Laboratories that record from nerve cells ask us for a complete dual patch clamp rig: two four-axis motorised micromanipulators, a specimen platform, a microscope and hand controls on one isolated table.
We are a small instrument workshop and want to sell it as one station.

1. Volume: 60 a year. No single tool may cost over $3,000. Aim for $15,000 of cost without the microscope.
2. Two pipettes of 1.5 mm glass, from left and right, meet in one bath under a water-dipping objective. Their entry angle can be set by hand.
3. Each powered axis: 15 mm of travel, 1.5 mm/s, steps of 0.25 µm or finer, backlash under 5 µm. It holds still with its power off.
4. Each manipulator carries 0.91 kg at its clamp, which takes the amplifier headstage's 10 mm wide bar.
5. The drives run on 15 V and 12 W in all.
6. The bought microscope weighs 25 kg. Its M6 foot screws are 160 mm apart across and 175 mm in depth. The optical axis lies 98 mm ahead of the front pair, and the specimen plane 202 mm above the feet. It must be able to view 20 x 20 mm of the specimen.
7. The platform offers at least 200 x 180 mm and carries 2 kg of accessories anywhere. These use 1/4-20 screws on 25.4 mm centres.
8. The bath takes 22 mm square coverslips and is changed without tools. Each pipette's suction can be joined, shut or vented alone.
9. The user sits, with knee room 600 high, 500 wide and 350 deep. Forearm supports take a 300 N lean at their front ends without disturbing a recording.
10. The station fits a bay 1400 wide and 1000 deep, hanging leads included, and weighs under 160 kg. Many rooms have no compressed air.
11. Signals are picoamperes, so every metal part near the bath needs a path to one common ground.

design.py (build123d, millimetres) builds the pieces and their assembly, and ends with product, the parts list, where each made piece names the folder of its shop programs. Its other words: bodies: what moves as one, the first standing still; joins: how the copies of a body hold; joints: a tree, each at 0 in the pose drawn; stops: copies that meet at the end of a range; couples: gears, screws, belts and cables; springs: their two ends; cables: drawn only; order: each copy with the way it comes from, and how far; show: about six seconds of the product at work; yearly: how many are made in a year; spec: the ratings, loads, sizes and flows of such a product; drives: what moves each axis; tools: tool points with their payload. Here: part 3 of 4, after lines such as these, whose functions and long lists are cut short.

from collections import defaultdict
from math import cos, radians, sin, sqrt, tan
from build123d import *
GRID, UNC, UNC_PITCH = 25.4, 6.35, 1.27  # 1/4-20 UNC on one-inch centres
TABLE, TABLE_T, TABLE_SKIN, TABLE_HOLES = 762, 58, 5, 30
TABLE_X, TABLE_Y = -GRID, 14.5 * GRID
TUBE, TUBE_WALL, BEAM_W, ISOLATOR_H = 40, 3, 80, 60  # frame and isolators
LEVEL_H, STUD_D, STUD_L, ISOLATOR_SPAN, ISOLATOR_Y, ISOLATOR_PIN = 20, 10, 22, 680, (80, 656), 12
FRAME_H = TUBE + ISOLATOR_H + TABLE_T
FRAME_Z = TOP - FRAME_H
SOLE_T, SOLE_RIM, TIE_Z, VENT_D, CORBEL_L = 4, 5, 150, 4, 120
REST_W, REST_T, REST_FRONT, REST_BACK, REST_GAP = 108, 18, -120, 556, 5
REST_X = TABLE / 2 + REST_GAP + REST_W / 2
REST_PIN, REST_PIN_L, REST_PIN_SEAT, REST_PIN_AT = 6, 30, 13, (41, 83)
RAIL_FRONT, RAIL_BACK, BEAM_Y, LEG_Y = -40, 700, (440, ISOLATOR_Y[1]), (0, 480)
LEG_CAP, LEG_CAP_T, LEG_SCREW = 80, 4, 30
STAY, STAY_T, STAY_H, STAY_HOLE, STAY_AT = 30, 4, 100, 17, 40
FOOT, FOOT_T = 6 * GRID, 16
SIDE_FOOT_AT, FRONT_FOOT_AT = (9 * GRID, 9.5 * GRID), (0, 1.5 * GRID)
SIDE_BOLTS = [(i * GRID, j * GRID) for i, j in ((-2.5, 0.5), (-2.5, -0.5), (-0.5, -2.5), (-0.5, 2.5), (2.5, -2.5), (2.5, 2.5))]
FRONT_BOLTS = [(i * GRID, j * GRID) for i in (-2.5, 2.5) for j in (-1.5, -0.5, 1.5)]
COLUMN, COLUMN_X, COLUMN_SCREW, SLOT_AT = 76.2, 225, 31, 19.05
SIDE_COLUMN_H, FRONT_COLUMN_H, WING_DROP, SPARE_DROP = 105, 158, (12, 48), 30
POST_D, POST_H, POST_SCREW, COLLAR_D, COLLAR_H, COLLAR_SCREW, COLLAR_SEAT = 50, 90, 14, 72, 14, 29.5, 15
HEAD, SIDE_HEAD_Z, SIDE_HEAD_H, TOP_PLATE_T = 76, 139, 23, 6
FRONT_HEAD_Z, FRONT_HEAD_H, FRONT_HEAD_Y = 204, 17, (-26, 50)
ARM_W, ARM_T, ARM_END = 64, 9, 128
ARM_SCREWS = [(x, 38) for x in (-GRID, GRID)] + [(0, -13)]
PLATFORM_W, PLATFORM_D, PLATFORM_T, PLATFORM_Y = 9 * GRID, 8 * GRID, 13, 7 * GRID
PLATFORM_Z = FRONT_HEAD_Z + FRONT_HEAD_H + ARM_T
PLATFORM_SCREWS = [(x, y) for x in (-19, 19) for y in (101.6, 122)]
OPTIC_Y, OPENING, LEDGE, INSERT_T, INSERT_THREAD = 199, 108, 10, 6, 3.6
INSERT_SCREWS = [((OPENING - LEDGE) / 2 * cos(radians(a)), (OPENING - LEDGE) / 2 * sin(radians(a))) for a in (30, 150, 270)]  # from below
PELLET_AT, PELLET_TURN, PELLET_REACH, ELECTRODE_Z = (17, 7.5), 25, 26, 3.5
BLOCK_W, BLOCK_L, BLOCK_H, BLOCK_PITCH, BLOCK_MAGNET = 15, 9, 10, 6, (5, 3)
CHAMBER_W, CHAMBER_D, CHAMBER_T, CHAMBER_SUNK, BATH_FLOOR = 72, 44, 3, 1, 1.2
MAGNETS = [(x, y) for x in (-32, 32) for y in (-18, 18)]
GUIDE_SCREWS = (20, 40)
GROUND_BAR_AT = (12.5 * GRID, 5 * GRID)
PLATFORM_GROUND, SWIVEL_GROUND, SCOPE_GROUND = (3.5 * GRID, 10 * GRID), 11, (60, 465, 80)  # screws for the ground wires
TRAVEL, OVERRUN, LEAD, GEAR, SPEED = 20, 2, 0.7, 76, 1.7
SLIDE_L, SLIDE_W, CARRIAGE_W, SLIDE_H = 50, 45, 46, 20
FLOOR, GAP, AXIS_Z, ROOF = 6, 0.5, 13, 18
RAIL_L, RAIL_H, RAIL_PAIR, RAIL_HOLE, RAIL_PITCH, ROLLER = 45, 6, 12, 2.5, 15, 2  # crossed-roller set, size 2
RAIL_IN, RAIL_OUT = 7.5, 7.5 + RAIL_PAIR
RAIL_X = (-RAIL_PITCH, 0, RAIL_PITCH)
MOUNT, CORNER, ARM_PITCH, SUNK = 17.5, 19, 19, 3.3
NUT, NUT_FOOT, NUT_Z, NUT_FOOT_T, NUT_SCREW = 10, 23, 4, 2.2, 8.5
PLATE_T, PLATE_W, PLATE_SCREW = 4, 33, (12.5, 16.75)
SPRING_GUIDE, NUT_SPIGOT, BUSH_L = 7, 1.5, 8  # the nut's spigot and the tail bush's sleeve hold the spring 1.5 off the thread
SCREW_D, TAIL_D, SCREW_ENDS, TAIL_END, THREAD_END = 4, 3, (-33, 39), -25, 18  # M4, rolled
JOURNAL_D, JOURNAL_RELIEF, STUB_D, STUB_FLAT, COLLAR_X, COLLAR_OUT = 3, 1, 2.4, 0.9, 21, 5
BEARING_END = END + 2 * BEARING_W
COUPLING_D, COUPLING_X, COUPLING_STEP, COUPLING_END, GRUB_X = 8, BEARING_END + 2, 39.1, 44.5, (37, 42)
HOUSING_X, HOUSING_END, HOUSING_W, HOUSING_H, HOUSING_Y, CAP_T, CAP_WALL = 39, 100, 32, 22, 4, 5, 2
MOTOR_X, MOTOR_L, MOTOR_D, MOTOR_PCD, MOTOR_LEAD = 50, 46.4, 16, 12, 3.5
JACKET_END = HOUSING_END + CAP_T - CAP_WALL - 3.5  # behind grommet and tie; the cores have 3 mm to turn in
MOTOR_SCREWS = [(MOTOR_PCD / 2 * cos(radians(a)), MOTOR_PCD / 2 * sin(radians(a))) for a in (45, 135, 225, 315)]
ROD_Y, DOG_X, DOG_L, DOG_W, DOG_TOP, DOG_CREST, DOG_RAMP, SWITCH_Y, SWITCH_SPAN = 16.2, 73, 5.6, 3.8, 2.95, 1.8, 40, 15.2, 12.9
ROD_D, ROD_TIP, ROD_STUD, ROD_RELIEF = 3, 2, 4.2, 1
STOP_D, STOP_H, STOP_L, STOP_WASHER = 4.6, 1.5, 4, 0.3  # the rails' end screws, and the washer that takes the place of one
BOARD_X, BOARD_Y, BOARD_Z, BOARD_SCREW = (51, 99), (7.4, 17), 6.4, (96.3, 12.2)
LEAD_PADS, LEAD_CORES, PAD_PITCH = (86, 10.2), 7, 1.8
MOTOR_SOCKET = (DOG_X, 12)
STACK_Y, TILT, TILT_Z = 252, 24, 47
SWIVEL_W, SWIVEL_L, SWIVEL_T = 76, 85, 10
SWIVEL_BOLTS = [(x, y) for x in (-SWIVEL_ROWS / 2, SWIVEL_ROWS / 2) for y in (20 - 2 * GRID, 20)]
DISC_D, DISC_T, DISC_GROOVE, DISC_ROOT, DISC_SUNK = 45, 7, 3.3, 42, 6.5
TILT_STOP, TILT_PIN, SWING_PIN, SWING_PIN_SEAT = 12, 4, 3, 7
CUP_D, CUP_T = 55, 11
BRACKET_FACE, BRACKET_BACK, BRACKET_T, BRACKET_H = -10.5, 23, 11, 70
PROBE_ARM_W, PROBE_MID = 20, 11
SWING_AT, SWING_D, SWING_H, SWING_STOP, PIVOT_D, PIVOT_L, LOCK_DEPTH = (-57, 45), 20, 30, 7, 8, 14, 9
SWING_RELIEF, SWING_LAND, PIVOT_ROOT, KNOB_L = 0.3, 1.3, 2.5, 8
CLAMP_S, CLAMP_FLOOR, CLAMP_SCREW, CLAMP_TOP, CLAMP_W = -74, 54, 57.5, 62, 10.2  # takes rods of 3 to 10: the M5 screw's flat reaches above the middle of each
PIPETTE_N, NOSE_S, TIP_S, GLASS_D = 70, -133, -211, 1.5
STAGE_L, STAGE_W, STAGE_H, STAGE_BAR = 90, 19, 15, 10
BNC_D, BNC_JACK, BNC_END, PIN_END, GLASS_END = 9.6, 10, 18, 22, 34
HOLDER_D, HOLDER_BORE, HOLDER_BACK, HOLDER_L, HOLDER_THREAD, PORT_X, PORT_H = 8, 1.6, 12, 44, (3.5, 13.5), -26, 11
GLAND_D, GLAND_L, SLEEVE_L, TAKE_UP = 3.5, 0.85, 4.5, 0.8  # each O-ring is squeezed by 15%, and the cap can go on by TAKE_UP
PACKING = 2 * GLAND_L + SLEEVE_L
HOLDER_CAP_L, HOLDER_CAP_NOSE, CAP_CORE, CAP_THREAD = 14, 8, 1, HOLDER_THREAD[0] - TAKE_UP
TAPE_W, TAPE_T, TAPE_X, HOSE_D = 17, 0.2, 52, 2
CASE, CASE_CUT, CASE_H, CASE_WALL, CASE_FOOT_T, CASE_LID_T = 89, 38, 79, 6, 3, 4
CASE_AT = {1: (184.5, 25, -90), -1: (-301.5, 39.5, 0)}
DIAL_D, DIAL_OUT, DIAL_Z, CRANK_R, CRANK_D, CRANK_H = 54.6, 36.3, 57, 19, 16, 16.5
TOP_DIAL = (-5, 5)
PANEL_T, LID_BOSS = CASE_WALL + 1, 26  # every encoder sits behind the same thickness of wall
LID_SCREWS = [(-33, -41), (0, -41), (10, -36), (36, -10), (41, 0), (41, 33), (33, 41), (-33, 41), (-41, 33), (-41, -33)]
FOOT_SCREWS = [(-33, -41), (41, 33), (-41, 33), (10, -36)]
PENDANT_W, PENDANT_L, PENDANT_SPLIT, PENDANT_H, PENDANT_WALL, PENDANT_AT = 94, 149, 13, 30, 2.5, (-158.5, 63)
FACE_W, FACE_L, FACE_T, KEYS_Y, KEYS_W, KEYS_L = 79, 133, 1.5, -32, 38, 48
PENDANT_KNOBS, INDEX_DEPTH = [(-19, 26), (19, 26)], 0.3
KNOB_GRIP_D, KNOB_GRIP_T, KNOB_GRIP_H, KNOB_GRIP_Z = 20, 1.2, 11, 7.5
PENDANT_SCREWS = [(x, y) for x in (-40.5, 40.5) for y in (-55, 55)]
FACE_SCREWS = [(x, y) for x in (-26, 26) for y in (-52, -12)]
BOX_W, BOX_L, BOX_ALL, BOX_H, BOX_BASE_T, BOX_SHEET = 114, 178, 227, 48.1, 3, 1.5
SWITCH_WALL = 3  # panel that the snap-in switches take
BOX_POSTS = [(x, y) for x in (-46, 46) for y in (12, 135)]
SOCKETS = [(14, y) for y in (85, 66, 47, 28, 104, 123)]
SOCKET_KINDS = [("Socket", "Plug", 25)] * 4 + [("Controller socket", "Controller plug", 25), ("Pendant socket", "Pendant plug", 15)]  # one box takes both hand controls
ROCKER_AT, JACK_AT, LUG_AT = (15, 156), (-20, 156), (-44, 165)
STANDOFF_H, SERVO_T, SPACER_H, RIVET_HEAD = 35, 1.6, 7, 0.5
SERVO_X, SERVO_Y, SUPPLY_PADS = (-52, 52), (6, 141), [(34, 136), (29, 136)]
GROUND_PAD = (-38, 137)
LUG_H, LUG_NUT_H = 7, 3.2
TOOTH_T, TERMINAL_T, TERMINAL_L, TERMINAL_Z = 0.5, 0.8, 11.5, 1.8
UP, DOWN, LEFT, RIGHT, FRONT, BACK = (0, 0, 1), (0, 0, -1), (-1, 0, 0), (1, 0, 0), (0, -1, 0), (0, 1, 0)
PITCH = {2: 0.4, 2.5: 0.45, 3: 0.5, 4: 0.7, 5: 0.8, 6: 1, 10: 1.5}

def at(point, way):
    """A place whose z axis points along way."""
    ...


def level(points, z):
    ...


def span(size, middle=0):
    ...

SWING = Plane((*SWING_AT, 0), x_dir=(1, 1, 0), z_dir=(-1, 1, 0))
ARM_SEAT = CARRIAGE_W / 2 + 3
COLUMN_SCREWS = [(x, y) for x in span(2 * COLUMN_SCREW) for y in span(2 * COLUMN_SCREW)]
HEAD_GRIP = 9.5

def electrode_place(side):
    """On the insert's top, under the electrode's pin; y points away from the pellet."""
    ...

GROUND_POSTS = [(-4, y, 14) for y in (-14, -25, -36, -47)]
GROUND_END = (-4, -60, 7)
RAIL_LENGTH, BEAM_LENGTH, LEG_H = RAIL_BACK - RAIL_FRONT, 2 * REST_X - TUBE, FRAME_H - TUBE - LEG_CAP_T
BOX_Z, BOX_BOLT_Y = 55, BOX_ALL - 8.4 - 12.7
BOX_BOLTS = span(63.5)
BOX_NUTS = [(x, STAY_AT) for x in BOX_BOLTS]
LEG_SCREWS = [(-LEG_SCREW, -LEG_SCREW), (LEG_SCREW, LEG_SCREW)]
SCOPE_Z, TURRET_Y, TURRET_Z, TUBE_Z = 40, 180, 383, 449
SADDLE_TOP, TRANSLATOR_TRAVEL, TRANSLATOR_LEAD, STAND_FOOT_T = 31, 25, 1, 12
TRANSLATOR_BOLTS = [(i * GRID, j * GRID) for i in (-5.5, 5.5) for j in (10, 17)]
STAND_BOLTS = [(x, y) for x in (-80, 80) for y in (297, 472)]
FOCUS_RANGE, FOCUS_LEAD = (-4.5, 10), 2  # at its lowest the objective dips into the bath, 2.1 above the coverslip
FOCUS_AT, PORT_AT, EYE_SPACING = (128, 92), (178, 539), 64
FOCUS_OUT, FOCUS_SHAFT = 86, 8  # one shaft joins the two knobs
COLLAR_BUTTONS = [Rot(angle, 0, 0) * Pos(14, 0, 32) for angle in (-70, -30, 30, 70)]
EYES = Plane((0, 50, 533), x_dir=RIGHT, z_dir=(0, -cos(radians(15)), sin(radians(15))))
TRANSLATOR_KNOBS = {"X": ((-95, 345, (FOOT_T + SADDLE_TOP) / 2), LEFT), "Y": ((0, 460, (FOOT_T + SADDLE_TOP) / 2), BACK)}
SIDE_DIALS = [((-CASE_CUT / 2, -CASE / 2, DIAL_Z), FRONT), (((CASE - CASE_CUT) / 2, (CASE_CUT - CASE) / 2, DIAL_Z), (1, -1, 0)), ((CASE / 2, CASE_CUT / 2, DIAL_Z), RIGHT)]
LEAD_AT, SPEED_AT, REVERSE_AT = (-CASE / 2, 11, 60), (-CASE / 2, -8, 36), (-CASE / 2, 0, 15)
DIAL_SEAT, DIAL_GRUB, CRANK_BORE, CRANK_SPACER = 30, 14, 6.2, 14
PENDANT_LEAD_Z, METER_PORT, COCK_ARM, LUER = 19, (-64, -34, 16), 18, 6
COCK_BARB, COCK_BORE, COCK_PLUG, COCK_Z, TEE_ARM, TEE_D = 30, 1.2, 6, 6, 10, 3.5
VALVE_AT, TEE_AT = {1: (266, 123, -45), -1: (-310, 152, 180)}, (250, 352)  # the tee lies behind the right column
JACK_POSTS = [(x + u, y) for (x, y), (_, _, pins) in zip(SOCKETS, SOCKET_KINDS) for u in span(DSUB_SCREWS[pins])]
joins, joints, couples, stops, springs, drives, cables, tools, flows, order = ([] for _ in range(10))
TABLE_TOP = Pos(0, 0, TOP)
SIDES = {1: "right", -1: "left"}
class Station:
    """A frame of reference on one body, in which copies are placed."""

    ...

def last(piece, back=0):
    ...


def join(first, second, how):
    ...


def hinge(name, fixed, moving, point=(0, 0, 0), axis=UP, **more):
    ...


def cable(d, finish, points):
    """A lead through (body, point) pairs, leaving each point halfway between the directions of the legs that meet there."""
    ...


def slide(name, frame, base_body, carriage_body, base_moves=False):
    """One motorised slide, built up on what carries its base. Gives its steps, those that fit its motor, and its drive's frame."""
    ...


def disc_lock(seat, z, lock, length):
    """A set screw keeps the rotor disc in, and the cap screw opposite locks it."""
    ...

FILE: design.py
def manipulator(side, seat):
    """Swivel, Y, X, Z, tilt, probe and swing. Gives the four drives' frames, the headstage's and the probe's."""
    hand = SIDES[side]
    link = lambda name: f"{hand} {name}"
    swivel = seat.sub(Pos(0, 0, SWIVEL_T - DISC_SUNK) * Rot(0, 0, 90), link("swivel disc"))
    order.extend([seat.put("Swivel plate"), seat.screw("Cap screw M6x20", level(SWIVEL_BOLTS, 3.8), UP),
                  seat.screw("Button screw M4x8", [(SWIVEL_GROUND, SWIVEL_L / 2, SWIVEL_T / 2)], BACK)])
    steps, swivel_lock = [swivel.put("Rotor disc")], disc_lock(seat, SWIVEL_T - DISC_SUNK + DISC_GROOVE, "Swivel lock screw", 25)
    # The swivel has no stop: it is set to any angle when the rig is set up, before the leads are laid, and stays locked
    hinge(link("swivel"), seat, swivel, holds_by=[last("Swivel lock screw"), last("Rotor disc")],
          after={link("probe"): 10, link("X"): 10, link("swing"): 180, link("tilt"): -TILT})

    y_frame = swivel.frame * Pos(0, 0, DISC_T)
    x_frame = y_frame * Pos(0, 0, SLIDE_H) * Rot(0, 0, -90 * side)
    y_steps, y_motor, y_drive = slide(link("Y"), y_frame, swivel.body, link("Y carriage"))
    x_steps, x_motor, x_drive = slide(link("X"), x_frame, link("Y carriage"), link("X carriage"))
    bracket = Station(Pos((x_frame * Pos(0, 0, SLIDE_H)).position), link("X carriage"))
    steps += [*y_steps, *y_motor, *x_steps, *x_motor, bracket.put("Angle bracket"), bracket.screw("Cap screw M4x16", [(x, MOUNT, BRACKET_T) for x in span(2 * CORNER)], UP)]

    # The Z slide hangs by its carriage, so that its motor stands still and its base carries the tilt cup
    z_frame = bracket.frame * Plane((0, BRACKET_FACE - SLIDE_H, TILT_Z), x_dir=UP, z_dir=BACK).location
    cup = Station(z_frame * Rot(180, 0, 0), link("Z base"))
    cup_steps = [cup.put("Tilt cup"), cup.put("Tilt stop pin", Pos(0, TILT_STOP, 0.2))]
    join("Tilt stop pin", "Tilt cup", "press")
    z_steps, z_motor, z_drive = slide(link("Z"), z_frame, cup.body, bracket.body, base_moves=True)
    steps += bracket.group(link("Z slide"), cup_steps + z_steps, FRONT)
    steps += [bracket.screw("Cap screw M4x16", [(x, BRACKET_FACE + BRACKET_T, TILT_Z + z) for x in span(2 * MOUNT) for z in span(2 * CORNER)], BACK)]

    tilt = cup.sub(Pos(0, 0, CUP_T - DISC_SUNK) * Rot(0, 0, side * (TILT - 90)), link("tilt disc"))
    tilt_steps = [tilt.put("Rotor disc")]
    probe_steps, probe_motor, probe_drive = slide(link("probe"), tilt.frame * Pos(0, 0, DISC_T), tilt.body, link("probe carriage"))
    arm = tilt.sub(Pos(0, 0, DISC_T + PROBE_MID) * Rot(90 - 90 * side, 0, 0), link("probe carriage"))
    face = arm.sub(SWING.location)
    arm_name = hand.capitalize() + " probe arm"
    probe_steps += [*probe_motor, arm.put(arm_name, way=BACK), arm.screw("Cap screw M3x8", [(x, ARM_SEAT, side * (PLATE_SCREW[1] - PROBE_MID)) for x in span(ARM_PITCH)], BACK, 30),
                    face.put("Swing stop pin", Pos(-side * SWING_STOP, 0, -SWING_PIN_SEAT)), face.put("Swing washer", Rot(0, 0, 90 + 90 * side))]
    join("Swing stop pin", arm_name, "glue")
    steps += bracket.group(link("probe slide"), tilt_steps + probe_steps, FRONT)
    steps += disc_lock(cup.sub(Rot(0, 0, 90 - 90 * side)), CUP_T - DISC_SUNK + DISC_GROOVE, "Tilt lock screw", 8)
    steps += z_motor  # with the stack upright: the probe slide's weight now seats the Z spindle
    hinge(link("tilt"), cup, tilt, axis=(0, 0, side), range=[-TILT, 180 - TILT], holds_by=[last("Tilt lock screw"), last("Rotor disc")],
          after={link("probe"): 10, link("X"): 10, link("Z"): 10, link("Y"): -10, link("swivel"): 90 * side})
    stops.extend({"joint": link("tilt"), "at": end, "between": [last("Rotor disc"), last("Tilt stop pin")]} for end in (-TILT, 180 - TILT))

    clamp, pivot = arm.sub(body=link("swing clamp")), face.sub(body=link("swing clamp"))
    steps += face.group(link("swing clamp"), [pivot.put("Swing head", Pos(0, 0, 1)), pivot.put("Swing pivot", way=DOWN)], UP, 20)
    join("Swing pivot", "Swing head", "press")
    lock_at = SWING.from_local_coords((0, 0, -LOCK_DEPTH)) - Vector(0, 0, side * (PIVOT_ROOT + 3 / 8 + KNOB_L))
    steps += [arm.screw("Swing lock knob", [lock_at], (0, 0, -side), 10)]
    hinge(link("swing"), arm, pivot, axis=(0, 0, side), range=[0, 180], holds_by=[last("Swing lock knob"), last("Swing pivot")], after={link("probe"): 10, link("X"): 10})
    stops.extend({"joint": link("swing"), "at": end, "between": [last("Swing head"), last("Swing stop pin")]} for end in (0, 180))
    order.extend(seat.group(link("manipulator"), steps, UP, 250) + swivel_lock)

    stage = clamp.sub(Pos(NOSE_S, PIPETTE_N, side * (CLAMP_W - STAGE_BAR) / 2))
    holder = stage.sub(Rot(90 - 90 * side, 0, 0))
    nose = holder.sub(Pos(-HOLDER_L, 0, 0))
    packed = [nose.put("Holder cap"), nose.screw("Pipette seal", [(GLAND_L / 2 - PACKING, 0, 0)], RIGHT), nose.put("Gland sleeve", Pos(GLAND_L - PACKING, 0, 0), way=RIGHT),
              nose.screw("Pipette seal", [(-GLAND_L / 2, 0, 0)], RIGHT)]
    probe = [stage.put("Headstage"), holder.put("Holder plug", way=LEFT), holder.put("Pipette holder", way=LEFT), holder.screw("Port tube", [(PORT_X, 0, PORT_H - 10)], UP),
             *nose.group(link("holder cap"), packed, LEFT, 20),
             holder.put("Pipette", Pos(TIP_S - NOSE_S, 0, 0), way=LEFT)]
    join("Holder plug", "Headstage", "press")  # a bayonet, drawn without its lugs
    join("Pipette holder", "Holder plug", "glue")
    join("Port tube", "Pipette holder", "glue")
    joins.extend([last("Pipette"), last("Pipette seal", k), "press"] for k in (0, 1))
    order.extend(stage.group(link("headstage"), probe, RIGHT, 60))
    order.append(clamp.screw("Rod clamp screw", [(CLAMP_S, CLAMP_SCREW, side * (CLAMP_W / 2 - STAGE_BAR - 12))], (0, 0, -side)))
    order.extend([stage.put("Headstage tape", Pos(TAPE_X, STAGE_H / 2) * Rot(-90, 0, 0), way=BACK, travel=15),
                  probe_drive.put("Carriage tape", Pos(0, 0, SLIDE_H - AXIS_Z) * Rot(0, 0, 90))])
    join("Headstage tape", "Headstage", "glue")
    join("Carriage tape", "Carriage", "glue")
    tools.append({"on": last("Swing head"), "at": clamp.point(CLAMP_S + 4, CLAMP_FLOOR, 0), "payload_kg": 0.91})
    return [probe_drive, x_drive, y_drive, z_drive], holder, arm


stand, table, scope = Station(Pos(TABLE_X, 0, FRAME_Z)), Station(TABLE_TOP), Station(TABLE_TOP, "microscope")
insert = table.sub(Pos(0, OPTIC_Y, PLATFORM_Z + PLATFORM_T - INSERT_T))
bar = table.sub(Pos(*GROUND_BAR_AT))
table_bolts = []


def column_set(name, foot, spot, turn, height, head_z, bolts, guide=None):
    """Foot, column, post, height collar and head; the wing screws face along -y turned by turn."""
    kind = name.split()[-1].capitalize()
    shaft = table.sub(Pos(*spot, FOOT_T) * Rot(0, 0, turn))
    steps = [foot.put(kind + " foot"), shaft.put(kind + " column"), shaft.screw("Cap screw M6x20", level(COLUMN_SCREWS, 6.5 - FOOT_T), DOWN, 30)]
    if guide is not None:
        wall = table.sub(Pos(*spot, FOOT_T + height + 7) * Rot(0, 0, guide) * Plane((-SLOT_AT, -COLUMN / 2, 0), x_dir=RIGHT, z_dir=FRONT).location)
        steps += [wall.put("Slot nut", Pos(0, -y, -2.5) * Rot(0, 0, 90), way=BACK, travel=50) for y in reversed(GUIDE_SCREWS)]
        steps += [wall.put("Guide plate"), wall.screw("Button screw M6x12", [(0, -y, 4) for y in GUIDE_SCREWS], UP)]
    order.extend(table.group(name + " column", steps, UP, 60))
    order.extend([foot.put("Washer", *[Pos(x, y, FOOT_T) for x, y in bolts]), foot.screw("Table screw", level(bolts, FOOT_T + 1.6), UP, 30)])
    table_bolts.extend(foot.point(x, y, 0)[:2] for x, y in bolts)
    head = table.sub(Pos(*spot, head_z))
    collar = table.sub(Pos(*spot, FOOT_T + height) * Rot(0, 0, -12))
    upper = [head.put("Post"), collar.put("Height collar"), collar.screw("Cap screw M5x25", [(COLLAR_SEAT, -COLLAR_SCREW, COLLAR_H / 2)], RIGHT, 35),
             head.put(kind + " head"), head.screw("Cap screw M6x20", [(x, 0, HEAD_GRIP) for x in span(2 * POST_SCREW)], UP, 35)]
    join("Height collar", "Post", "clamp")
    order.extend(table.group(name + " post", upper, UP, 90))
    wings = [Pos(0, -POST_D / 2 - 16, height - drop) * Rot(90, 0, lean) for drop, lean in zip(WING_DROP, (-30, 0))]
    order.append(shaft.put("Wing screw", *wings, way=FRONT, travel=22))
    if kind == "Front":
        order.append(shaft.screw("Button screw M6x12", [(0, -COLUMN / 2, height - SPARE_DROP)], FRONT))


def bench():
    """Welded frame on four legs with levelling feet, tied at the sides and behind and open in front, with its armrests."""
    welded, after_welding = [], []
    for side in SIDES:
        welded.append(stand.put("Frame rail", Plane((side * REST_X, RAIL_FRONT, TUBE / 2), x_dir=RIGHT, z_dir=BACK).location, way=(side, 0, 0)))
        after_welding += [stand.screw("Tube plug", [(side * REST_X, y, TUBE / 2)], way) for y, way in ((RAIL_FRONT, FRONT), (RAIL_BACK, BACK))]
        joins.extend([last("Tube plug", k), last("Frame rail"), "press"] for k in (0, 1))
        if side > 0:  # the middle beam lies holes down, and they vent it
            welded.append(stand.put("Frame beam", *[Plane((-BEAM_LENGTH / 2, y, TUBE / 2), x_dir=way, z_dir=RIGHT).location for y, way in zip(BEAM_Y, (FRONT, BACK))], travel=60))
        joins.extend([last("Frame beam", k), last("Frame rail"), "weld"] for k in (0, 1))
        rest, outward = stand.sub(Pos(side * REST_X, 0, 0)), Rot(0, 0, 90 - 90 * side)
        for y in LEG_Y:
            welded += [rest.put("Frame leg", Pos(0, y, TUBE) * outward), rest.put("Leg cap", Pos(0, y, FRAME_H - LEG_CAP_T))]
            join("Frame leg", "Frame rail", "weld")
            join("Leg cap", "Frame leg", "weld")
        welded.append(rest.put("Box stay", Pos(0, LEG_Y[1] - BOX_BOLT_Y + STAY_AT, TUBE) * outward * Pos(TUBE / 2 + RIVET_HEAD, STAY_HOLE) * Rot(0, 0, 180)))
        join("Box stay", "Frame rail", "weld")
        corbel = rest.sub(Plane((-side * TUBE / 2, ISOLATOR_Y[0], TUBE / 2), x_dir=(0, -side, 0), z_dir=(-side, 0, 0)).location)
        welded.append(corbel.put("Isolator corbel"))
        after_welding.append(corbel.put("Corbel plug", Pos(0, 0, CORBEL_L)))
        join("Isolator corbel", "Frame rail", "weld")
        join("Corbel plug", "Isolator corbel", "press")
        for y in ISOLATOR_Y:
            sole = rest.sub(Pos(0, y, LEVEL_H - FRAME_Z) * Rot(0, 0, 90))
            welded += [sole.put("Stand leg", Pos(0, 0, SOLE_T), way=DOWN), sole.put("Sole plate", way=DOWN)]
            after_welding += [sole.screw("Rivet nut M10", [(0, 0, -RIVET_HEAD)], DOWN, 30), sole.put("Levelling foot", Pos(0, 0, -LEVEL_H), way=DOWN)]
            join("Stand leg", "Frame rail", "weld")
            join("Sole plate", "Stand leg", "weld")
            join("Rivet nut M10", "Sole plate", "crimp")
        welded.append(rest.put("Side tie bar", Plane((0, ISOLATOR_Y[0] + BEAM_W / 2, TIE_Z - FRAME_Z), x_dir=RIGHT, z_dir=BACK).location, way=(side, 0, 0), travel=60))
        joins.extend([last("Side tie bar"), last("Stand leg", k), "weld"] for k in (0, 1))
        board = "Armrest" if side > 0 else "Left armrest"
        after_welding += [rest.screw("Rivet nut", [(side * (TUBE / 2 + RIVET_HEAD), LEG_Y[1], TUBE + BOX_Z + z) for z in BOX_BOLTS], (side, 0, 0)),
                          rest.put(board, Pos(0, 0, FRAME_H)), rest.screw("Wood screw", [(u, y + v, FRAME_H - LEG_CAP_T) for y in LEG_Y for u, v in LEG_SCREWS], DOWN),
                          rest.put("Armrest pin", Pos(side * REST_PIN_AT[0], REST_PIN_AT[1], FRAME_H + REST_T - REST_PIN_SEAT))]
        join("Armrest pin", board, "glue")
        joins.extend([last("Rivet nut", k), last("Frame leg"), "crimp"] for k in (0, 1))
    welded.append(stand.put("Rear tie bar", Plane((-BEAM_LENGTH / 2, ISOLATOR_Y[1], TIE_Z - FRAME_Z), x_dir=FRONT, z_dir=RIGHT).location, way=BACK, travel=80))
    joins.extend([last("Rear tie bar"), last("Stand leg", k), "weld"] for k in (0, 2))
    order.extend(stand.group("frame", welded + after_welding))


def table_top():
    """The isolators screw into the corbels and the rear beam, and their pins stand in sockets under the breadboard."""
    for y, carriers in zip(ISOLATOR_Y, ([last("Isolator corbel", 1), last("Isolator corbel")], [last("Frame beam")] * 2)):
        for side, carrier in zip(SIDES, carriers):
            x = side * ISOLATOR_SPAN / 2
            order.extend([stand.screw("Rivet nut M10", [(x, y, TUBE + RIVET_HEAD)], UP, 30), stand.put("Air isolator", Pos(x, y, TUBE), travel=150)])
            joins.extend([[last("Rivet nut M10"), carrier, "crimp"], ["Breadboard core-1", last("Air isolator"), "rests"]])
    order.append(table.step(table.fit("Breadboard") + table.fit("Breadboard core"), UP, 100))
    join("Breadboard", "Breadboard core", "glue")


def hand_slide(name, fixed, moving, point, axis, ends, pair, **more):
    """A slide inside a bought unit, held by that unit's own screw or rack."""
    joints.append({"name": name, "type": "slide", "on": fixed.body, "moves": moving.body, "at": moving.point(*point), "axis": list(axis), "range": list(ends),
                   "holds_by": [last(piece) for piece in pair], **more})


def translator():
    """Bolted to the table, it moves the microscope over the fixed specimen."""
    saddle = table.sub(body="translator saddle")
    parts = table.fit("Translator") + saddle.fit("Translator saddle") + scope.fit("Translator top")
    withdrawn = {f"{hand} {axis}": TRAVEL / 2 for hand in SIDES.values() for axis in ("probe", "X")}
    for axis, way, fixed, moving, plate in (("X", RIGHT, table, saddle, "Translator"), ("Y", BACK, saddle, scope, "Translator top")):
        name, (point, outward) = "translator " + axis, TRANSLATOR_KNOBS[axis]
        knob = table.sub(at(point, outward), name + " knob")
        parts += knob.fit("Translator knob")
        hand_slide(name, fixed, moving, (0, 300, point[2]), way, span(TRANSLATOR_TRAVEL), (plate, "Translator saddle"), after=withdrawn)
        hinge(knob.body, saddle, knob)
        couples.append({"follows": knob.body, "drive": name, "ratio": 360 / TRANSLATOR_LEAD, "between": [last("Translator knob"), last(plate)], "unit": True})
    order.extend([table.step(parts, UP, 60), table.put("Washer", *[Pos(x, y, FOOT_T) for x, y in TRANSLATOR_BOLTS]),
                  table.screw("Table screw", level(TRANSLATOR_BOLTS, FOOT_T + 1.6), UP, 30)])
    table_bolts.extend(TRANSLATOR_BOLTS)


def microscope():
    eyes, lens, knobs = scope.sub(EYES.location), table.sub(body="focus slide"), table.sub(body="focus knobs")
    parts = [name for piece in ("Microscope stand", "Turret cover", "Turret wheel", "Tube head", "Condenser carrier", "Condenser guide") for name in scope.fit(piece)]
    parts += [name for piece in ("Nosepiece slide", "Nosepiece", "Objective", "Objective nose") for name in lens.fit(piece)]
    for side in SIDES:
        flip, eye = Pos(0, 0, -20) * Rot(0, 90 - 90 * side, 0), Pos(side * EYE_SPACING / 2, 0, 0)
        parts += eyes.fit("Prism housing", flip) + eyes.fit("Prism grip", flip) + eyes.fit("Eyepiece", eye) + eyes.fit("Eye lens", eye)
        parts += scope.fit("Port knob", at((side * 66, *PORT_AT), (side, 0, 0))) + knobs.fit("Focus knob", at((side * FOCUS_OUT, *FOCUS_AT), (side, 0, 0)))
        collar = scope.sub(Pos(side * 61, *FOCUS_AT) * Rot(-28, 0, 0) * Rot(0, 0, 90 - 90 * side))
        parts += collar.fit("Focus collar") + collar.fit("Collar button", *COLLAR_BUTTONS)
    parts += eyes.fit("Spacing disc", Pos(0, 17, 0)) + scope.fit("Shutter rod", at((66, 210, 520), RIGHT)) + knobs.fit("Focus shaft", Pos(0, *FOCUS_AT))
    order.extend([table.step(parts, BACK, 500), scope.screw("Button screw M4x8", [SCOPE_GROUND], BACK)])
    order.extend({"put": scope.fit("Cap screw M6x20", Pos(x, y, SCOPE_Z + STAND_FOOT_T)), "path": [[0, 0, 22], [x, 0, 0]]} for x, y in STAND_BOLTS)
    # The focus rack inside the stand is not drawn, the disc is part of the head, and turret and eyepieces are drawn fixed
    hand_slide("focus", scope, lens, (0, 212, TURRET_Z), UP, FOCUS_RANGE, ("Microscope stand", "Nosepiece slide"))
    hinge("focus knobs", scope, knobs, (0, *FOCUS_AT), RIGHT, holds_by=[last("Focus collar"), last("Focus knob")])
    join("Spacing disc", "Tube head", "glue")
    for y in (200, 208):  # the nosepiece's own leads
        cable(2.5, "black rubber", lens.on((-45, y, 366), (-72, y, 365)) + scope.on((-110, y + 50, 322), (-122, y + 95, 290), (-112, y + 130, 280), (-98, y + 132, 280)))

def platform():
    arm, deck = table.sub(Pos(0, 0, PLATFORM_Z - ARM_T)), table.sub(Pos(0, 0, PLATFORM_Z))
    bath = insert.sub(Pos(0, 0, INSERT_T - CHAMBER_SUNK))
    steps = [deck.put("Platform"), arm.put("Platform arm", way=DOWN), arm.screw("Cap screw M4x16", level(PLATFORM_SCREWS, 0), DOWN), insert.put("Stage insert"),
             insert.screw("Cap screw M3x10", level(INSERT_SCREWS, INSERT_T - PLATFORM_T), DOWN)]
    steps += bath.group("chamber", [bath.put("Chamber"), bath.put("Magnet", *[Pos(x, y) for x, y in MAGNETS]), bath.put("Coverslip", way=DOWN)])
    for side in SIDES:
        pin = insert.sub(electrode_place(side))
        clamp = pin.sub(Rot(0, 0, 90 + 90 * side))
        steps += pin.group(SIDES[side] + " electrode", [clamp.put("Electrode holder"), clamp.put("Holder magnet", Pos(BLOCK_PITCH, 0), way=DOWN),
                                                        pin.put("Bath electrode", way=FRONT, travel=15), pin.screw("Set screw M3x6", [(0, 0, ELECTRODE_Z + 7)], UP)])
        join("Holder magnet", "Electrode holder", "glue")
        join("Holder magnet", "Stage insert", "magnet")
    steps.append(deck.screw("Button screw M4x8", [(*PLATFORM_GROUND, 0)], DOWN))
    order.extend([{"group": "platform", "steps": steps}, {"put": ["@platform"], "path": [[0, -45, 0], [0, 0, 4.2], [0, -280, 0]]}, arm.screw("Cap screw M4x16", level(ARM_SCREWS, ARM_T - 4.2), UP)])
    joins.extend([last("Magnet", k), "Chamber-1", "glue"] for k in range(len(MAGNETS)))
    join("Coverslip", "Chamber", "glue")  # bedded in silicone sealant, and peeled off to be changed
    join("Magnet", "Stage insert", "magnet")


def dial_controller(side):
    """Four dials on optical encoders, one for each slide. Gives the case's frame."""
    x, y, turn = CASE_AT[side]
    case = table.sub(Pos(x, y, CASE_FOOT_T) * Rot(0, 0, turn))
    lid = case.sub(Pos(0, 0, CASE_H))
    faces = [Plane(point, x_dir=UP, z_dir=way) for point, way in SIDE_DIALS] + [Plane((*TOP_DIAL, CASE_H + CASE_LID_T))]
    cranks = {1: (-20, 0, -55, 160), -1: (-65, -55, -30, 180)}[side]
    shell, cover = case.put("Dial case"), lid.put("Dial case lid")
    sensors, dials, lead_end = [], [], (LEAD_AT[0] + 8, *LEAD_AT[1:])
    for k, (face, colour, crank) in enumerate(zip(faces, ("Red", "White", "Green", "Yellow"), cranks)):
        panel = case.sub(face.location)
        dial = panel.sub(Rot(0, 0, crank), f"{SIDES[side]} {colour.lower()} dial")
        sensor = panel.fit("Dial encoder", Pos(0, 0, -PANEL_T)) + dial.fit("Dial encoder shaft", Pos(0, 0, -PANEL_T))
        way_in = {"put": sensor, "path": [[-40 * v for v in panel.way(UP)], [0, 0, 50]]} if k < 3 else panel.step(sensor, DOWN, 45)
        sensors.append([way_in, panel.put("Panel nut")])
        knob = dial.sub(Pos(CRANK_R, 0, DIAL_OUT), dial.body + " knob")
        dials += [panel.put("Drag washer"), dial.put("Dial"), dial.screw("Button screw M4x12", [(0, 0, DIAL_OUT)], UP), dial.screw("Set screw M3x6", [(0, -8.5, DIAL_GRUB)], FRONT),
                  dial.put("Crank spacer", Pos(CRANK_R, 0, DIAL_OUT)), knob.put("Crank knob"), dial.screw("Button screw M4x20", [(CRANK_R, 0, DIAL_OUT + CRANK_SPACER)], UP, 25),
                  knob.put(colour + " knob ring", Pos(0, 0, 5))]
        join(colour + " knob ring", "Crank knob", "press")
        joins.append([last("Drag washer"), (shell if k < 3 else cover)["put"][0], "glue"])
        hinge(dial.body, panel, dial, holds_by=[last("Drag washer"), last("Dial")])  # 18 mN m of drag against the crank's 1.6
        hinge(knob.body, dial, knob)
        cable(2, "grey plastic", panel.on((0, 0, -PANEL_T - 12), (0, 0, -PANEL_T - 19)) + case.on((-22, LEAD_AT[1] - 2, LEAD_AT[2] - 1), lead_end))
    steps = [shell, *sensors[0], *sensors[1], *sensors[2], case.screw("Lead grommet", [LEAD_AT], LEFT),
             case.screw("Lead tie", [(LEAD_AT[0] + SWITCH_WALL + 1, *LEAD_AT[1:])], RIGHT, 6)]
    for piece, point in (("Rocker switch", SPEED_AT), ("Reversing switches", REVERSE_AT)):
        switch = case.sub(Plane(point, x_dir=BACK, z_dir=LEFT).location)
        steps.append(switch.put(piece))
        join(piece, "Dial case", "press")  # sprung wings hold it behind the panel
        for u in span(7):
            cable(1.2, "red plastic", switch.on((u, 0, -17 if piece == "Rocker switch" else -11), (u, 0, -24)) + case.on((-24, LEAD_AT[1], LEAD_AT[2] - 4), lead_end))
    steps += [*case.group(f"{SIDES[side]} controller lid", [cover, *sensors[3]]), lid.screw("Button screw M3x8", level(LID_SCREWS, CASE_LID_T), UP),
              case.put("Dial case foot", Pos(0, 0, -CASE_FOOT_T), way=DOWN), case.screw("Sunk screw M3x6", level(FOOT_SCREWS, -CASE_FOOT_T), DOWN), *dials]
    order.extend(table.group(f"{SIDES[side]} controller", steps, UP, 60))
    join("Dial case foot", "Breadboard", "rests")
    return case


def pendant():
    case = table.sub(Pos(*PENDANT_AT, 0))
    under = PENDANT_H - FACE_T - PENDANT_WALL
    knobs = [Pos(x, y, PENDANT_H) for x, y in PENDANT_KNOBS]
    steps = [case.put("Pendant cover"), case.put("Pendant face", Pos(0, 0, PENDANT_H - FACE_T)), case.put("Keypad", Pos(0, 0, under), way=DOWN),
             case.screw("Button screw M3x8", level(FACE_SCREWS, PENDANT_H), UP), case.put("Speed selector", *[Pos(x, y, under) for x, y in PENDANT_KNOBS], way=DOWN),
             case.put("Panel nut", *knobs), case.put("Pendant knob", *knobs), case.screw("Set screw M3x6", [(x, y - 9, PENDANT_H + 10) for x, y in PENDANT_KNOBS], FRONT),
             case.screw("Knob grip", level(PENDANT_KNOBS, PENDANT_H + KNOB_GRIP_Z), UP), case.screw("Pendant grommet", [(0, PENDANT_L / 2 - 0.3, PENDANT_LEAD_Z)], BACK),
             case.put("Pendant tie", Pos(0, PENDANT_L / 2 - 4.5, PENDANT_LEAD_Z) * Rot(90, 0, 0), way=DOWN, travel=20),
             case.put("Pendant tray", way=DOWN), case.screw("Case screw", level(PENDANT_SCREWS, PENDANT_SPLIT - 4), DOWN, 25)]
    order.extend(table.group("pendant", steps, FRONT, 160))
    joins.extend([last("Knob grip", k), last("Pendant knob", k), "press"] for k in (0, 1))
    join("Pendant tray", "Breadboard", "rests")
    for x, y in PENDANT_KNOBS:
        cable(2, "grey plastic", case.on((x, y - 10, under - 8), (x, y - 20, under - 6), (x, KEYS_Y + KEYS_L / 2 + 3, under - 3)))
    return case


def ground_terminals(box):
    """Where the ring terminals lie on the ground stud: the board's inside the lid, the braid's outside."""
    return [box.sub(Plane((*LUG_AT, z), x_dir=along, z_dir=way).location)
            for z, along, way in ((BOX_H - BOX_SHEET - TOOTH_T, FRONT, DOWN), (BOX_H + TOOTH_T + LUG_NUT_H, BACK, UP))]


def from_terminal(terminal):
    return terminal.on((TERMINAL_L, 0, TERMINAL_Z), (TERMINAL_L + 3, 0, TERMINAL_Z))


def junction_box(side):
    """Bolted to the rear leg and the stay under the armrest, sockets outward"""
    box = Station(Plane((TABLE_X + side * (REST_X + TUBE / 2 + RIVET_HEAD), LEG_Y[1] - BOX_BOLT_Y, FRAME_Z + TUBE + BOX_Z), x_dir=(0, 0, -side), z_dir=(side, 0, 0)).location)
    board_z = BOX_BASE_T + STANDOFF_H
    deck = board_z + SERVO_T
    board = [box.put("Servo board", Pos(0, 0, board_z))]
    plugs = []
    for (x, y), (socket, plug, _) in zip(SOCKETS, SOCKET_KINDS):
        board.append(box.put(socket, Pos(x, y, deck)))
        join(socket, "Servo board", "solder")
        if side < 0 or plug != "Pendant plug":
            plugs.append(box.put(plug, Pos(x, y, BOX_H)))
            join(plug, socket, "press")  # plugged, and locked by the hood's own screws
    inside = BOX_H - BOX_SHEET
    lid = [box.put("Box lid"), box.put("Rocker switch", Pos(*ROCKER_AT, BOX_H) * Rot(0, 0, 90)), box.put("Supply jack", Pos(*JACK_AT, BOX_H)),
           box.screw("Jack nut", [(*JACK_AT, inside)], DOWN, 50)]
    # The ground stud is fast in the lid by a nut of its own, between tooth washers on bare metal, with the board's wire under its head; the knurled nut holds only the braid
    inner, outer = ground_terminals(box)
    stud = [inner.put("Button screw M4x12", Pos(0, 0, TERMINAL_T)), inner.put("Ring terminal", way=DOWN, travel=15), inner.put("Tooth washer", Pos(0, 0, -TOOTH_T), way=DOWN, travel=15)]
    lid += [*box.group(SIDES[side] + " ground stud", stud, DOWN, 60), box.put("Tooth washer", Pos(*LUG_AT, BOX_H)), box.put("Lug nut", Pos(*LUG_AT, BOX_H + TOOTH_T))]
    join("Rocker switch", "Box lid", "press")  # sprung wings hold it behind the panel
    name = SIDES[side] + " box"
    steps = [box.put("Box base"), box.screw("Clinch nut", level(BOX_NUTS, BOX_BASE_T), UP), box.screw("Standoff", level(BOX_POSTS, BOX_BASE_T), UP), box.screw("Sunk screw M3x6", level(BOX_POSTS, 0), DOWN),
             *box.group(name + " board", board), box.screw("Spacer", level(BOX_POSTS, deck), UP),
             *box.group(name + " lid", lid, UP, 60), box.screw("Button screw M3x16", level(BOX_POSTS, BOX_H), UP),
             box.screw("Jack post", level(JACK_POSTS, BOX_H), UP)]
    bolts = [(x, BOX_BOLT_Y) for x in BOX_BOLTS]
    order.extend([*box.group(name, steps, UP, 80), box.screw("Washer", level(bolts, BOX_BASE_T), UP), box.screw("Cap screw M6x20", level(bolts, BOX_BASE_T + 1.6), UP),
                  box.screw("Button screw M4x12", level(BOX_NUTS, -STAY_T), DOWN, 150), *plugs, box.put("Supply plug", Pos(*JACK_AT, BOX_H)),
                  outer.put("Ring terminal"), outer.put("Ground lug", Pos(0, 0, TERMINAL_T))])
    join("Supply plug", "Supply jack", "press")  # held by the jack's contact spring
    joins.extend([last("Clinch nut", k), last("Box base"), "press"] for k in (0, 1))
    (jx, jy), (rx, ry) = JACK_AT, ROCKER_AT
    cable(1.4, "red plastic", box.on((jx + 2, jy, BOX_H - 13), (jx + 4, jy, 24), (rx - 4, ry + 3.5, 22), (rx, ry + 3.5, BOX_H - 17)))
    cable(1.4, "red plastic", box.on((rx, ry - 3.5, BOX_H - 17), (rx, ry - 6, 22), (SUPPLY_PADS[0][0], SUPPLY_PADS[0][1] + 2, 24), (*SUPPLY_PADS[0], board_z)))
    cable(1.4, "black plastic", box.on((jx - 2, jy, BOX_H - 13), (jx, jy - 3, 22), (SUPPLY_PADS[1][0] - 2, SUPPLY_PADS[1][1] + 2, 24), (*SUPPLY_PADS[1], board_z)))
    cable(1.4, "green plastic", from_terminal(inner) + box.on((LUG_AT[0], SERVO_Y[1] + 5, 32), (GROUND_PAD[0] - 3, SERVO_Y[1], 25), (*GROUND_PAD, 31), (*GROUND_PAD, board_z)))
    return box


def to_plug(side, box, k):
    """The last stretch of a lead, into plug k."""
    x, y = SOCKETS[k]
    return box.on((side * (82 if k < 4 else -60), y + 4, BOX_H + 68), (x + side * (22 if k < 4 else -25), y, BOX_H + 70), (x, y, BOX_H + 50), (x, y, BOX_H + 44))


def rack_lead(d, finish, points, x):
    """A lead that ends in a plug at the back of the table, for the instrument rack."""
    order.append(table.put("Rack plug", Pos(x, 610, 7.5) * Rot(90, 0, 0)))
    join("Rack plug", "Breadboard", "rests")
    cable(d, finish, points + table.on((x, 520, 4), (x, 556, 7.5), (x, 566, 7.5)))


def ground_wire(lane, post, points):
    """A braid that goes on along the table's right edge to a post of the ground bar."""
    x, y, z = GROUND_POSTS[post]
    along = table.on(*[(351 - 2 * lane, v, 1) for v in (300, 180)])
    cable(1.6, "silver", points + along + bar.on((x + 25, y + 8, 9 + lane % 2), (x + 13, y, z + 1.5), (x + 4, y, z + 1)))


def stopcock(piece, name, seat, turn, ends, vent=None):
    """A three-way cock with its plug on a hinge; a quarter turn opens its first end to the vent, if it has one, and shuts the second. Gives its copies."""
    plug = seat.sub(Rot(0, 0, turn), name)
    parts = seat.fit(piece) + plug.fit(piece + " plug")
    hinge(name, seat, plug, holds_by=parts)
    first, second = [seat.point(*Vector(way) * (COCK_BARB - 2)) for way in ends]
    passages = [(first, second, 0, 45)]
    if vent:
        passages += [(first, seat.point(*Vector(vent) * (COCK_ARM - 2)), 90, 0), (second, first, 0, 90)]
    flows.extend({"of": "air", "bar": 0.3, "in": a, "out": b, "open": {name: opened}, "shut": {name: shut}, "bore": 1} for a, b, opened, shut in passages)
    return parts


def wire_side(side, motors, holder, arm, case, box):
    """Motor leads, controller lead, headstage lead and suction hose of one side."""
    run = lambda *points: table.on(*[(side * x, y, z) for x, y, z in points])
    edge = side * TABLE_X + REST_X
    loops = ([(334, 226, 300), (300, 300, 190), (318, 335, 70), (332, 385, 4)], [(338, 282, 198), (305, 320, 140), (312, 350, 50), (325, 392, 4)],
             [(236, 392, 150), (262, 385, 50), (305, 405, 4)], [(238, 254, 384), (256, 280, 335), (262, 330, 190), (276, 375, 60), (303, 420, 4)])
    for k, (motor, loop) in enumerate(zip(motors, loops)):
        start = motor.on(*[(x, HOUSING_Y, 0) for x in (JACKET_END, HOUSING_END + CAP_T + 3, HOUSING_END + CAP_T + 12)])
        behind = run((335 - 7 * k, 450, 3), (335 - 7 * k, 560, 3), (edge - 56, 600 + 7 * k, 3), (edge + 10, 600 + 7 * k, -60), (edge + 62 + 5 * k, 570 + 4 * k, -165),
                     (edge + 110 + 5 * k, 450, -230 - 6 * k))
        cable(MOTOR_LEAD, "black rubber", start + run(*loop) + behind + to_plug(side, box, k))
        # Of the lead's seven cores and the gearmotor's six, only the motor's pair is drawn
        for n, colour in enumerate(("red", "black")):
            (x, y), z = (LEAD_PADS[0] + (3 - n) * PAD_PITCH, LEAD_PADS[1]), -0.8 * n
            cable(0.6, colour + " plastic", motor.on((JACKET_END, HOUSING_Y, z), (JACKET_END - 0.4, HOUSING_Y, z), (JACKET_END - 2.4, 6.5, z), (JACKET_END - 5, y - 1, z), (x + 1, y, z + 1.5), (x, y, 4.5), (x, y, BOARD_Z)))
            (x, y), z, back = (MOTOR_SOCKET[0] + 2.5 - n, MOTOR_SOCKET[1]), -3 - 0.8 * n, MOTOR_X + MOTOR_L - 2
            cable(0.6, colour + " plastic", motor.on((back, sqrt(7.5 ** 2 - z * z), z), (back, 8.5, z), (back - 4, y - 1, z), (x + 4, y - 0.5, z), (x, y, -0.6), (x, y, BOARD_Z - 6.3)))
    over = {1: [(256, 150, 73), (383, 150, 79), (455, 152, 45), (493, 160, -10)], -1: [(396, 68, 82), (442, 80, 99), (490, 105, 64), (534, 134, 12)]}[side]
    x, y = SOCKETS[4]
    hanging = run((edge + 110, 215, -125), (edge + 178, 315, -125)) + box.on((x, y - 6, BOX_H + 92), (x, y, BOX_H + 58), (x, y, BOX_H + 44))
    cable(7, "black rubber", case.on(*[(LEAD_AT[0] + x, *LEAD_AT[1:]) for x in (8, -4, -18)]) + run(*over) + hanging)
    rear = holder.on((STAGE_L, 0, 0), (STAGE_L + 14, 0, 0)) + run((188, 228, 322), (186, 290, 235), (182, 345, 50), (176, 410, 3))
    rack_lead(3, "black rubber", rear, side * 165)

    supply = Station(Pos(side * (edge + 75), 665, 0))
    order.append(supply.put("Wall supply"))
    hanging = run((edge + 150, 445, -150), (edge + 140, 480, -400))
    cable(3, "black rubber", box.on((*JACK_AT, BOX_H + 30), (*JACK_AT, BOX_H + 40)) + hanging + supply.on((0, -120, 45), (0, -60, 18), (0, -35, 18)))
    across = lambda y: table.on((0, y + 25, 1), (270, y, 1)) if side < 0 else []
    ground = from_terminal(ground_terminals(box)[1]) + run((edge + 70, 560, -70), (edge - 20, 650, -20), (edge - 58, 665, 2))
    ground_wire(side < 0, 0, ground + across(675) + table.on((349 + side, 560, 1)))
    x, y, z = side * COLUMN_X + SWIVEL_GROUND, STACK_Y + SWIVEL_L / 2, SIDE_HEAD_Z + SIDE_HEAD_H + TOP_PLATE_T + SWIVEL_T / 2
    ground = table.on((x, y + 1, z - 4), (x, y + 3, z - 30), (x, y + 40, 50), (x + side * 20, 385, 1))
    ground_wire(2 + (side > 0), 1, ground + (table.on((300, 372, 1)) if side > 0 else table.on((-268, 520, 1), (-255, 655, 1)) + across(665) + table.on((345, 560, 1))))

    lying, face = side * (STAGE_H + HOSE_D) / 2, side * (SLIDE_H - PROBE_MID + HOSE_D / 2)
    hose = holder.on((PORT_X, 0, PORT_H), (PORT_X, 0, PORT_H + 5), (4, side * 4, 19), *[(x, lying, 0) for x in span(TAPE_W + 6, TAPE_X)])
    hose += arm.on((-32, 74, side * 8), (0, 26, face + side), (0, TAPE_W / 2, face), (0, -TAPE_W / 2, face))
    x, y, turn = VALVE_AT[side]
    valve = table.sub(Pos(x, y, COCK_Z) * Rot(0, 0, turn))
    order.append(valve.step(stopcock("Pipette valve", SIDES[side] + " valve", valve, 180, (LEFT, RIGHT), vent=FRONT)))
    join("Pipette valve", "Breadboard", "rests")
    hose += run((222, 180, 170), (205, 178, 70), (215, 156, 18))
    cable(HOSE_D, "white plastic", hose + valve.on((-COCK_BARB - 10, 0, 0), (-COCK_BARB, 0, 0)))
    if side > 0:
        feed = table.on((288, 62, 2), (300, 32, 2), (335, 40, 2), (340, 75, 4), (334, 110, 20), (328, 165, 4), (314, 240, 2), (310, 325, 2))
    else:
        feed = run((365, 200, 2), (372, 480, 2), (275, 640, 2), (-180, 640, 2), (-215, 520, 2), (-205, 375, 2))
    cable(HOSE_D, "white plastic", valve.on((COCK_BARB, 0, 0), (COCK_BARB + 8, 0, 0)) + feed + tee.on((side * (TEE_ARM + 14), 0, 0), (side * TEE_ARM, 0, 0)))
    cable(0.25, "silver", holder.on((-PIN_END, 0, 0), (TIP_S - NOSE_S + 12, 0, 0)))

    # The pipette's current returns through the bath electrode to the ground socket on the headstage's back; the lead's loop leaves it slack in every pose
    pin = insert.sub(electrode_place(side))
    loop = run((62, 268, 246), (84, 290, 240), (112, 296, 198), (142, 270, 225), (170, 226, 296))
    cable(0.6, "black plastic", pin.on((0, BLOCK_L / 2 + 1, ELECTRODE_Z), (0, BLOCK_L + 6, ELECTRODE_Z)) + loop + holder.on((STAGE_L + 8, 0, -6), (STAGE_L, 0, -6)))


meter = table.sub(Pos(410, 318, REST_T))
cock = meter.sub(Pos(*METER_PORT) * Pos(LUER - COCK_ARM, 0))
tee = table.sub(Pos(*TEE_AT, TEE_D / 2))
bench()
boxes = {side: junction_box(side) for side in SIDES}
table_top()
column_set("front", table.sub(Pos(*FRONT_FOOT_AT)), (0, 0), 0, FRONT_COLUMN_H, FRONT_HEAD_Z, FRONT_BOLTS, guide=-90)
for side, hand in SIDES.items():
    foot = table.sub(Pos(side * SIDE_FOOT_AT[0], SIDE_FOOT_AT[1]) * Rot(0, 0, 90 - 90 * side))
    column_set(hand + " side", foot, (side * COLUMN_X, SIDE_FOOT_AT[1]), -90 * side, SIDE_COLUMN_H, SIDE_HEAD_Z, SIDE_BOLTS, guide=0 if side < 0 else None)
translator()
microscope()
platform()
for side, hand in SIDES.items():
    cap = table.sub(Pos(side * COLUMN_X, SIDE_FOOT_AT[1], SIDE_HEAD_Z + SIDE_HEAD_H))
    order.append(cap.put(hand.capitalize() + " top plate"))
    moving = manipulator(side, cap.sub(Pos(0, STACK_Y - SIDE_FOOT_AT[1], TOP_PLATE_T)))
    wire_side(side, *moving, dial_controller(side), boxes[side])
keys = pendant()
cable(4.5, "beige plastic", keys.on((0, KEYS_Y + KEYS_L / 2 + 3, 22), (0, 50, 19), (0, 70, 19), (0, 82, 19))
      + table.on((-200, 150, 6), (-255, 138, 3), (-330, 118, 3), (-388, 200, 3), (-388, 520, 3), (-412, 580, 3), (-480, 575, -25), (-570, 470, -10)) + to_plug(-1, boxes[-1], 5))
rack_lead(6, "beige plastic", scope.on((-54, 232, 476), (-84, 238, 474)) + table.on((-130, 275, 400), (-160, 350, 180), (-190, 400, 40), (-215, 470, 4)), -225)

# Ground: the bare bar lies on the steel table, takes a braid from each box, each manipulator, the microscope and the platform,
# and is tied by one lead to the amplifier's signal ground, which the headstages share; the cage's strap goes under its end screw
table_bolts.append(GROUND_BAR_AT)
order.extend([bar.put("Ground bar"), bar.screw("Ground bar knob", [(0, 0, 14)], UP, 30), bar.screw("Button screw M4x8", GROUND_POSTS, UP), bar.screw("Button screw M3x6", [GROUND_END], FRONT)])
x, y, z = SCOPE_GROUND
ground_wire(4, 2, scope.on((x + 4, y + 1, z), (x + 45, y + 12, z + 5)) + table.on((135, 495, 40), (175, 480, 6), (280, 420, 6)))
x, y = PLATFORM_GROUND
ground_wire(5, 2, table.on((x + 4, y, PLATFORM_Z - 1), (x + 25, y + 6, PLATFORM_Z - 10), (134, 290, 120), (140, 325, 25), (190, 368, 4), (290, 366, 4)))
x, y, z = GROUND_POSTS[3]
rack_lead(2.5, "silver", bar.on((x + 4, y, z + 1.3), (x + 14, y, z + 2), (x + 34, y + 14, 8)) + table.on((350, 150, 4), *[(350, v, 4) for v in (180, 390, 420)], (290, 485, 6.5)), 255)

# Air: from the mouth tube through its filter to the stopcock on the meter, on to the tee, and through a valve of its own to each pipette.
# A pipette's valve joins it to the line at 0 degrees, shuts it off at 45, and at 90 opens it to the room with the line shut.
mouth = meter.sub(at((-6, -83, 23), (-0.2, 0.6, 1)))
order.extend([meter.step(meter.fit("Pressure meter") + meter.fit("Meter face")), cock.step(stopcock("Stopcock", "stopcock", cock, 0, (FRONT, LEFT)), LEFT, 12), tee.put("Hose tee"),
              mouth.put("Mouth filter", way=DOWN, travel=8)])
join("Pressure meter", "Meter face", "glue")  # one bought unit
joins.append([last("Pressure meter"), "Armrest-1", "rests"])
join("Stopcock", "Pressure meter", "press")
join("Hose tee", "Breadboard", "rests")
cable(HOSE_D, "white plastic", cock.on((-COCK_BARB, 0, 0), (-COCK_BARB - 14, 0, 0)) + table.on((262, 298, 28), (252, 320, 19)) + tee.on((0, -TEE_ARM - 5, 1), (0, -TEE_ARM, 0)))
cable(HOSE_D, "white plastic", cock.on((0, -COCK_BARB, 0), (0, -COCK_BARB - 8, 0)) + table.on((334, 215, 12), (342, 150, 10), (355, 152, 21), (380, 187, 24)) + mouth.on((0, 0, -12), (0, 0, -7), (0, 0, 7), (0, 0, 12))
      + meter.on((10, -30, 38), (45, -35, 36), (48, -62, 36), (-15, -58, 39), (-39, 10, 35), (-30, 44, 35), (20, 0, 35)))


# ---- Pieces
def thread(d, start, end, male=False, pitch=None):
    return {"male": male, "d": d, "pitch": pitch or PITCH[d], "from": list(start), "to": list(end)}


def made(material, finish, *names, **more):
    return {n: {"folder": n.lower().replace(" ", "_"), "material": material, "finish": finish, **more} for n in names}


def unit(name, finish, grams, **more):
    return {"bought": name, "finish": finish, "grams": grams, **more}


ALUMINIUM, STAINLESS = "aluminium 6061-T6", "stainless steel 303"
BLACK, SILVER = "black anodised", "aluminium"
SCOPE = "upright fixed-stage microscope with water-dipping objective"
GUIDE = "crossed-roller slide guide set, size 2, 45 long"
GEARMOTOR = f"coreless DC servo gearmotor 16 mm, 12 V 1 W, {GEAR}:1 low-backlash gearbox, with 128-count magnetic encoder and suppression capacitor"
ENCODER = "optical panel encoder 5 V, 256 lines, 6 mm shaft"
BREADBOARD = "steel honeycomb optical breadboard 762 x 762 x 58, 1/4-20 grid"
METER = "battery pressure meter, 1 bar"
TRANSLATOR = "microscope translator, 25 mm XY, with lead screws"
COCK, VALVE = "three-way Luer stopcock with hose barbs", "three-way stopcock with hose barbs and vent"
rail_threads = [thread(3, (x, RAIL_HOLE, RAIL_H / 2), (x, RAIL_HOLE, -RAIL_H / 2)) for x in RAIL_X]
pieces = {
    **made(ALUMINIUM, BLACK, "Slide base", "Carriage", "Swivel plate", "Angle bracket", "Tilt cup", "Right probe arm", "Left probe arm", "Swing head",
           "Dial case", "Dial case lid", "Dial", "Crank knob"),
    **made(ALUMINIUM, SILVER, "End plate", "Motor mount", "Motor housing", "Housing cap", "Side foot", "Front foot", "Side column", "Front column", "Post", "Height collar",
           "Side head", "Front head", "Right top plate", "Left top plate", "Platform arm", "Platform", "Guide plate", "Ground bar", "Pendant knob"),
    **made("aluminium 5052-H32", BLACK, "Dial case foot", "Pendant face", "Box base", "Box lid"),
    **made(STAINLESS, "stainless steel", "Thrust collar", "Coupling", "Swing pivot"),
    **made(STAINLESS, "stainless steel", "Trip rod", threads=[thread(ROD_TIP, (RAIL_L / 2 - ROD_RELIEF, 0, 0), (RAIL_L / 2 - ROD_STUD, 0, 0), True)]),
    **made("stainless steel 304", "stainless steel", "Lead screw", threads=[thread(SCREW_D, (TAIL_END, 0, 0), (THREAD_END - 0.5, 0, 0), True, LEAD),
                                                                            thread(JOURNAL_D, (BEARING_END, 0, 0), (COUPLING_X, 0, 0), True)]),
    **made("acetal (POM)", "white plastic", "Drive nut", threads=[thread(SCREW_D, (NUT / 2, 0, AXIS_Z), (-NUT / 2 - NUT_SPIGOT, 0, AXIS_Z), pitch=LEAD)]),
    **made("stainless steel 430", "stainless steel", "Stage insert"),
    **made("phosphor bronze", "bronze", "Tail bush", "Swing washer"),
    **made("brass C360", "brass", "Trip dog", "Rotor disc"),
    **made("spring steel", "steel", "Preload spring"),
    **made("FR4", "green plastic", "Limit board", "Servo board"),
    **made("acrylic", "clear", "Chamber", "Electrode holder"),
    **made("PC", "clear", "Gland sleeve"),
    **made("PC", "clear", "Pipette holder", threads=[thread(6, *[(x - HOLDER_L, 0, 0) for x in reversed(HOLDER_THREAD)], True)]),
    **made("PC", "clear", "Holder cap", threads=[thread(6, (HOLDER_CAP_L, 0, 0), (CAP_THREAD, 0, 0))]),
    **made("PA12", "#e6d8bc plastic", "Pendant tray", "Pendant cover"),
    **made("mild steel S235", "black paint", "Frame rail", "Frame beam", "Frame leg", "Leg cap", "Box stay",
           "Stand leg", "Sole plate", "Side tie bar", "Rear tie bar", "Isolator corbel"),
    **made("plywood", "white paint", "Armrest", "Left armrest"),
    **made("silicone", "black rubber", "Knob grip"),
    **{f"{colour} knob ring": {"folder": "knob_ring", "material": "silicone", "finish": f"{shade} plastic"}
       for colour, shade in (("Red", "#e0303c"), ("White", "#d8d8d0"), ("Green", "#10b088"), ("Yellow", "#e8cc30"))},
    "Outer rail": unit(GUIDE, "steel", 10, threads=[*rail_threads, thread(2, (-RAIL_L / 2, RAIL_OUT - ROD_Y, 0), (5 - RAIL_L / 2, RAIL_OUT - ROD_Y, 0))]),
    "Inner rail": unit(GUIDE, "steel", 10, threads=rail_threads),
    "Roller cage": unit(GUIDE, "brass", 0.5),
    "Rail end screw": unit("end screw M2x4 for crossed-roller rails, size 2", "steel", 0.3, threads=[thread(ROD_TIP, (0, 0, 0), (0, 0, -STOP_L), True)]),
    "Cage stop washer": unit("small washer 2.2 x 4.5 x 0.3, to ISO 7092", "stainless steel", 0.03),
    "Gearmotor": unit(GEARMOTOR, "steel", 38, threads=[thread(2, (0, y, z), (3.7, y, z)) for y, z in MOTOR_SCREWS]),
    "Gearmotor shaft": unit(GEARMOTOR, "steel", 2),
    "Limit switch": unit("subminiature limit switch, long-stroke pin plunger, 30 V 1 A", "black plastic", 0.5),  # its plunger is drawn fixed
    "Motor grommet": unit("rubber grommet 3.5 x 6.5", "black rubber", 0.2, material="rubber"),
    "Motor tie": unit("cable tie 2.5", "black plastic", 0.1),
    "Motor socket": unit("keyed board socket JST SH, 6 pins, upright, 1 A", "white plastic", 0.15),
    "Motor plug": unit("keyed plug JST SH, 6 pins, 1 A", "white plastic", 0.05),
    "Housing lock screw": unit("set screw M4x6 with cone point, to ISO 4027", "stainless steel", 0.35, threads=[thread(4, (0, 0, 0), (0, 0, -4.5), True)]),
    "Lead grommet": unit("rubber grommet 7 x 12", "black rubber", 1, material="rubber"),
    "Headstage": unit("patch clamp amplifier headstage with mounting bar", "#23407e paint", 45),
    "Pipette": unit("pulled borosilicate patch pipette 1.5 mm", "clear", 0.2, material="glass"),  # its tip of a micrometre is drawn blunt
    "Coverslip": unit("coverslip 22 x 22", "clear", 0.2, material="glass"),
    "Swing lock knob": unit("knurled thumb screw M3x8 with cone point", "blackened steel", 4, threads=[thread(3, (0, 0, 0), (0, 0, -KNOB_L), True)]),
    "Ground lug": unit("knurled terminal nut M4", "brass", 3, threads=[thread(4, (0, 0, 0), (0, 0, LUG_H))]),
    "Tooth washer": unit("serrated lock washer M4, to DIN 6798 A", "stainless steel", 0.15),
    "Ring terminal": unit("crimp ring terminal M4, tinned copper, to DIN 46234", "silver", 0.6),
    "Ground bar knob": unit("knob screw 1/4-20 x 1", "black plastic", 12, threads=[thread(UNC, (0, 0, 0), (0, 0, -GRID), True, UNC_PITCH)]),
    "Table screw": unit("socket cap screw 1/4-20 x 1", "stainless steel", 8, threads=[thread(UNC, (0, 0, 0), (0, 0, -GRID), True, UNC_PITCH)]),
    "Wing screw": unit("wing screw M6x16", "black plastic", 8, threads=[thread(6, (0, 0, 0), (0, 0, -16), True)]),
    "Slot nut": unit("T-slot nut M6, slot 8", "zinc steel", 5, threads=[thread(6, (0, 0, 0), (0, 0, -4))]),
    "Breadboard": unit(BREADBOARD, "stainless steel", 21500, threads=[thread(UNC, (x, y, 0), (x, y, -TABLE_SKIN), pitch=UNC_PITCH) for x, y in table_bolts]),
    "Breadboard core": unit(BREADBOARD, "black paint", 23500),
    "Headstage tape": unit("laboratory tape, 45 long", "#f4e420 plastic", 0.15),
    "Carriage tape": unit("laboratory tape, 46 long", "#f4e420 plastic", 0.13),
    "Wall supply": unit("plug-in power supply 15 V 0.4 A", "black plastic", 150),
    "Supply plug": unit("barrel plug 5.5 x 2.1, 2 A", "black plastic", 5),
    "Rack plug": unit("D-sub plug of an instrument's own lead", "grey plastic", 28),
    "Air isolator": unit("passive air isolator mount, 40 kg, with M10 stud and locating pin", "black rubber", 600, threads=[thread(STUD_D, (0, 0, 0), (0, 0, -STUD_L), True)]),
    "Levelling foot": unit("levelling foot M10, 40 across, with lock nut", "zinc steel", 70, threads=[thread(STUD_D, (0, 0, LEVEL_H), (0, 0, LEVEL_H + STUD_L + 4), True)]),
    "Rivet nut M10": unit("blind rivet nut M10, thin head, for a hole of 13", "zinc steel", 9, threads=[thread(STUD_D, (0, 0, -10), (0, 0, -22))]),
    "Translator": unit(TRANSLATOR, "black paint", 2000),
    "Translator saddle": unit(TRANSLATOR, "black paint", 1400),
    "Translator top": unit(TRANSLATOR, "black paint", 2000, threads=[thread(6, (x, y, SCOPE_Z), (x, y, SADDLE_TOP)) for x, y in STAND_BOLTS]),
    "Translator knob": unit(TRANSLATOR, "black paint", 50),
    "Microscope stand": unit(SCOPE, "#ece8e0 paint", 18000, threads=[thread(4, SCOPE_GROUND, Vector(SCOPE_GROUND) - Vector(0, 10, 0))]),
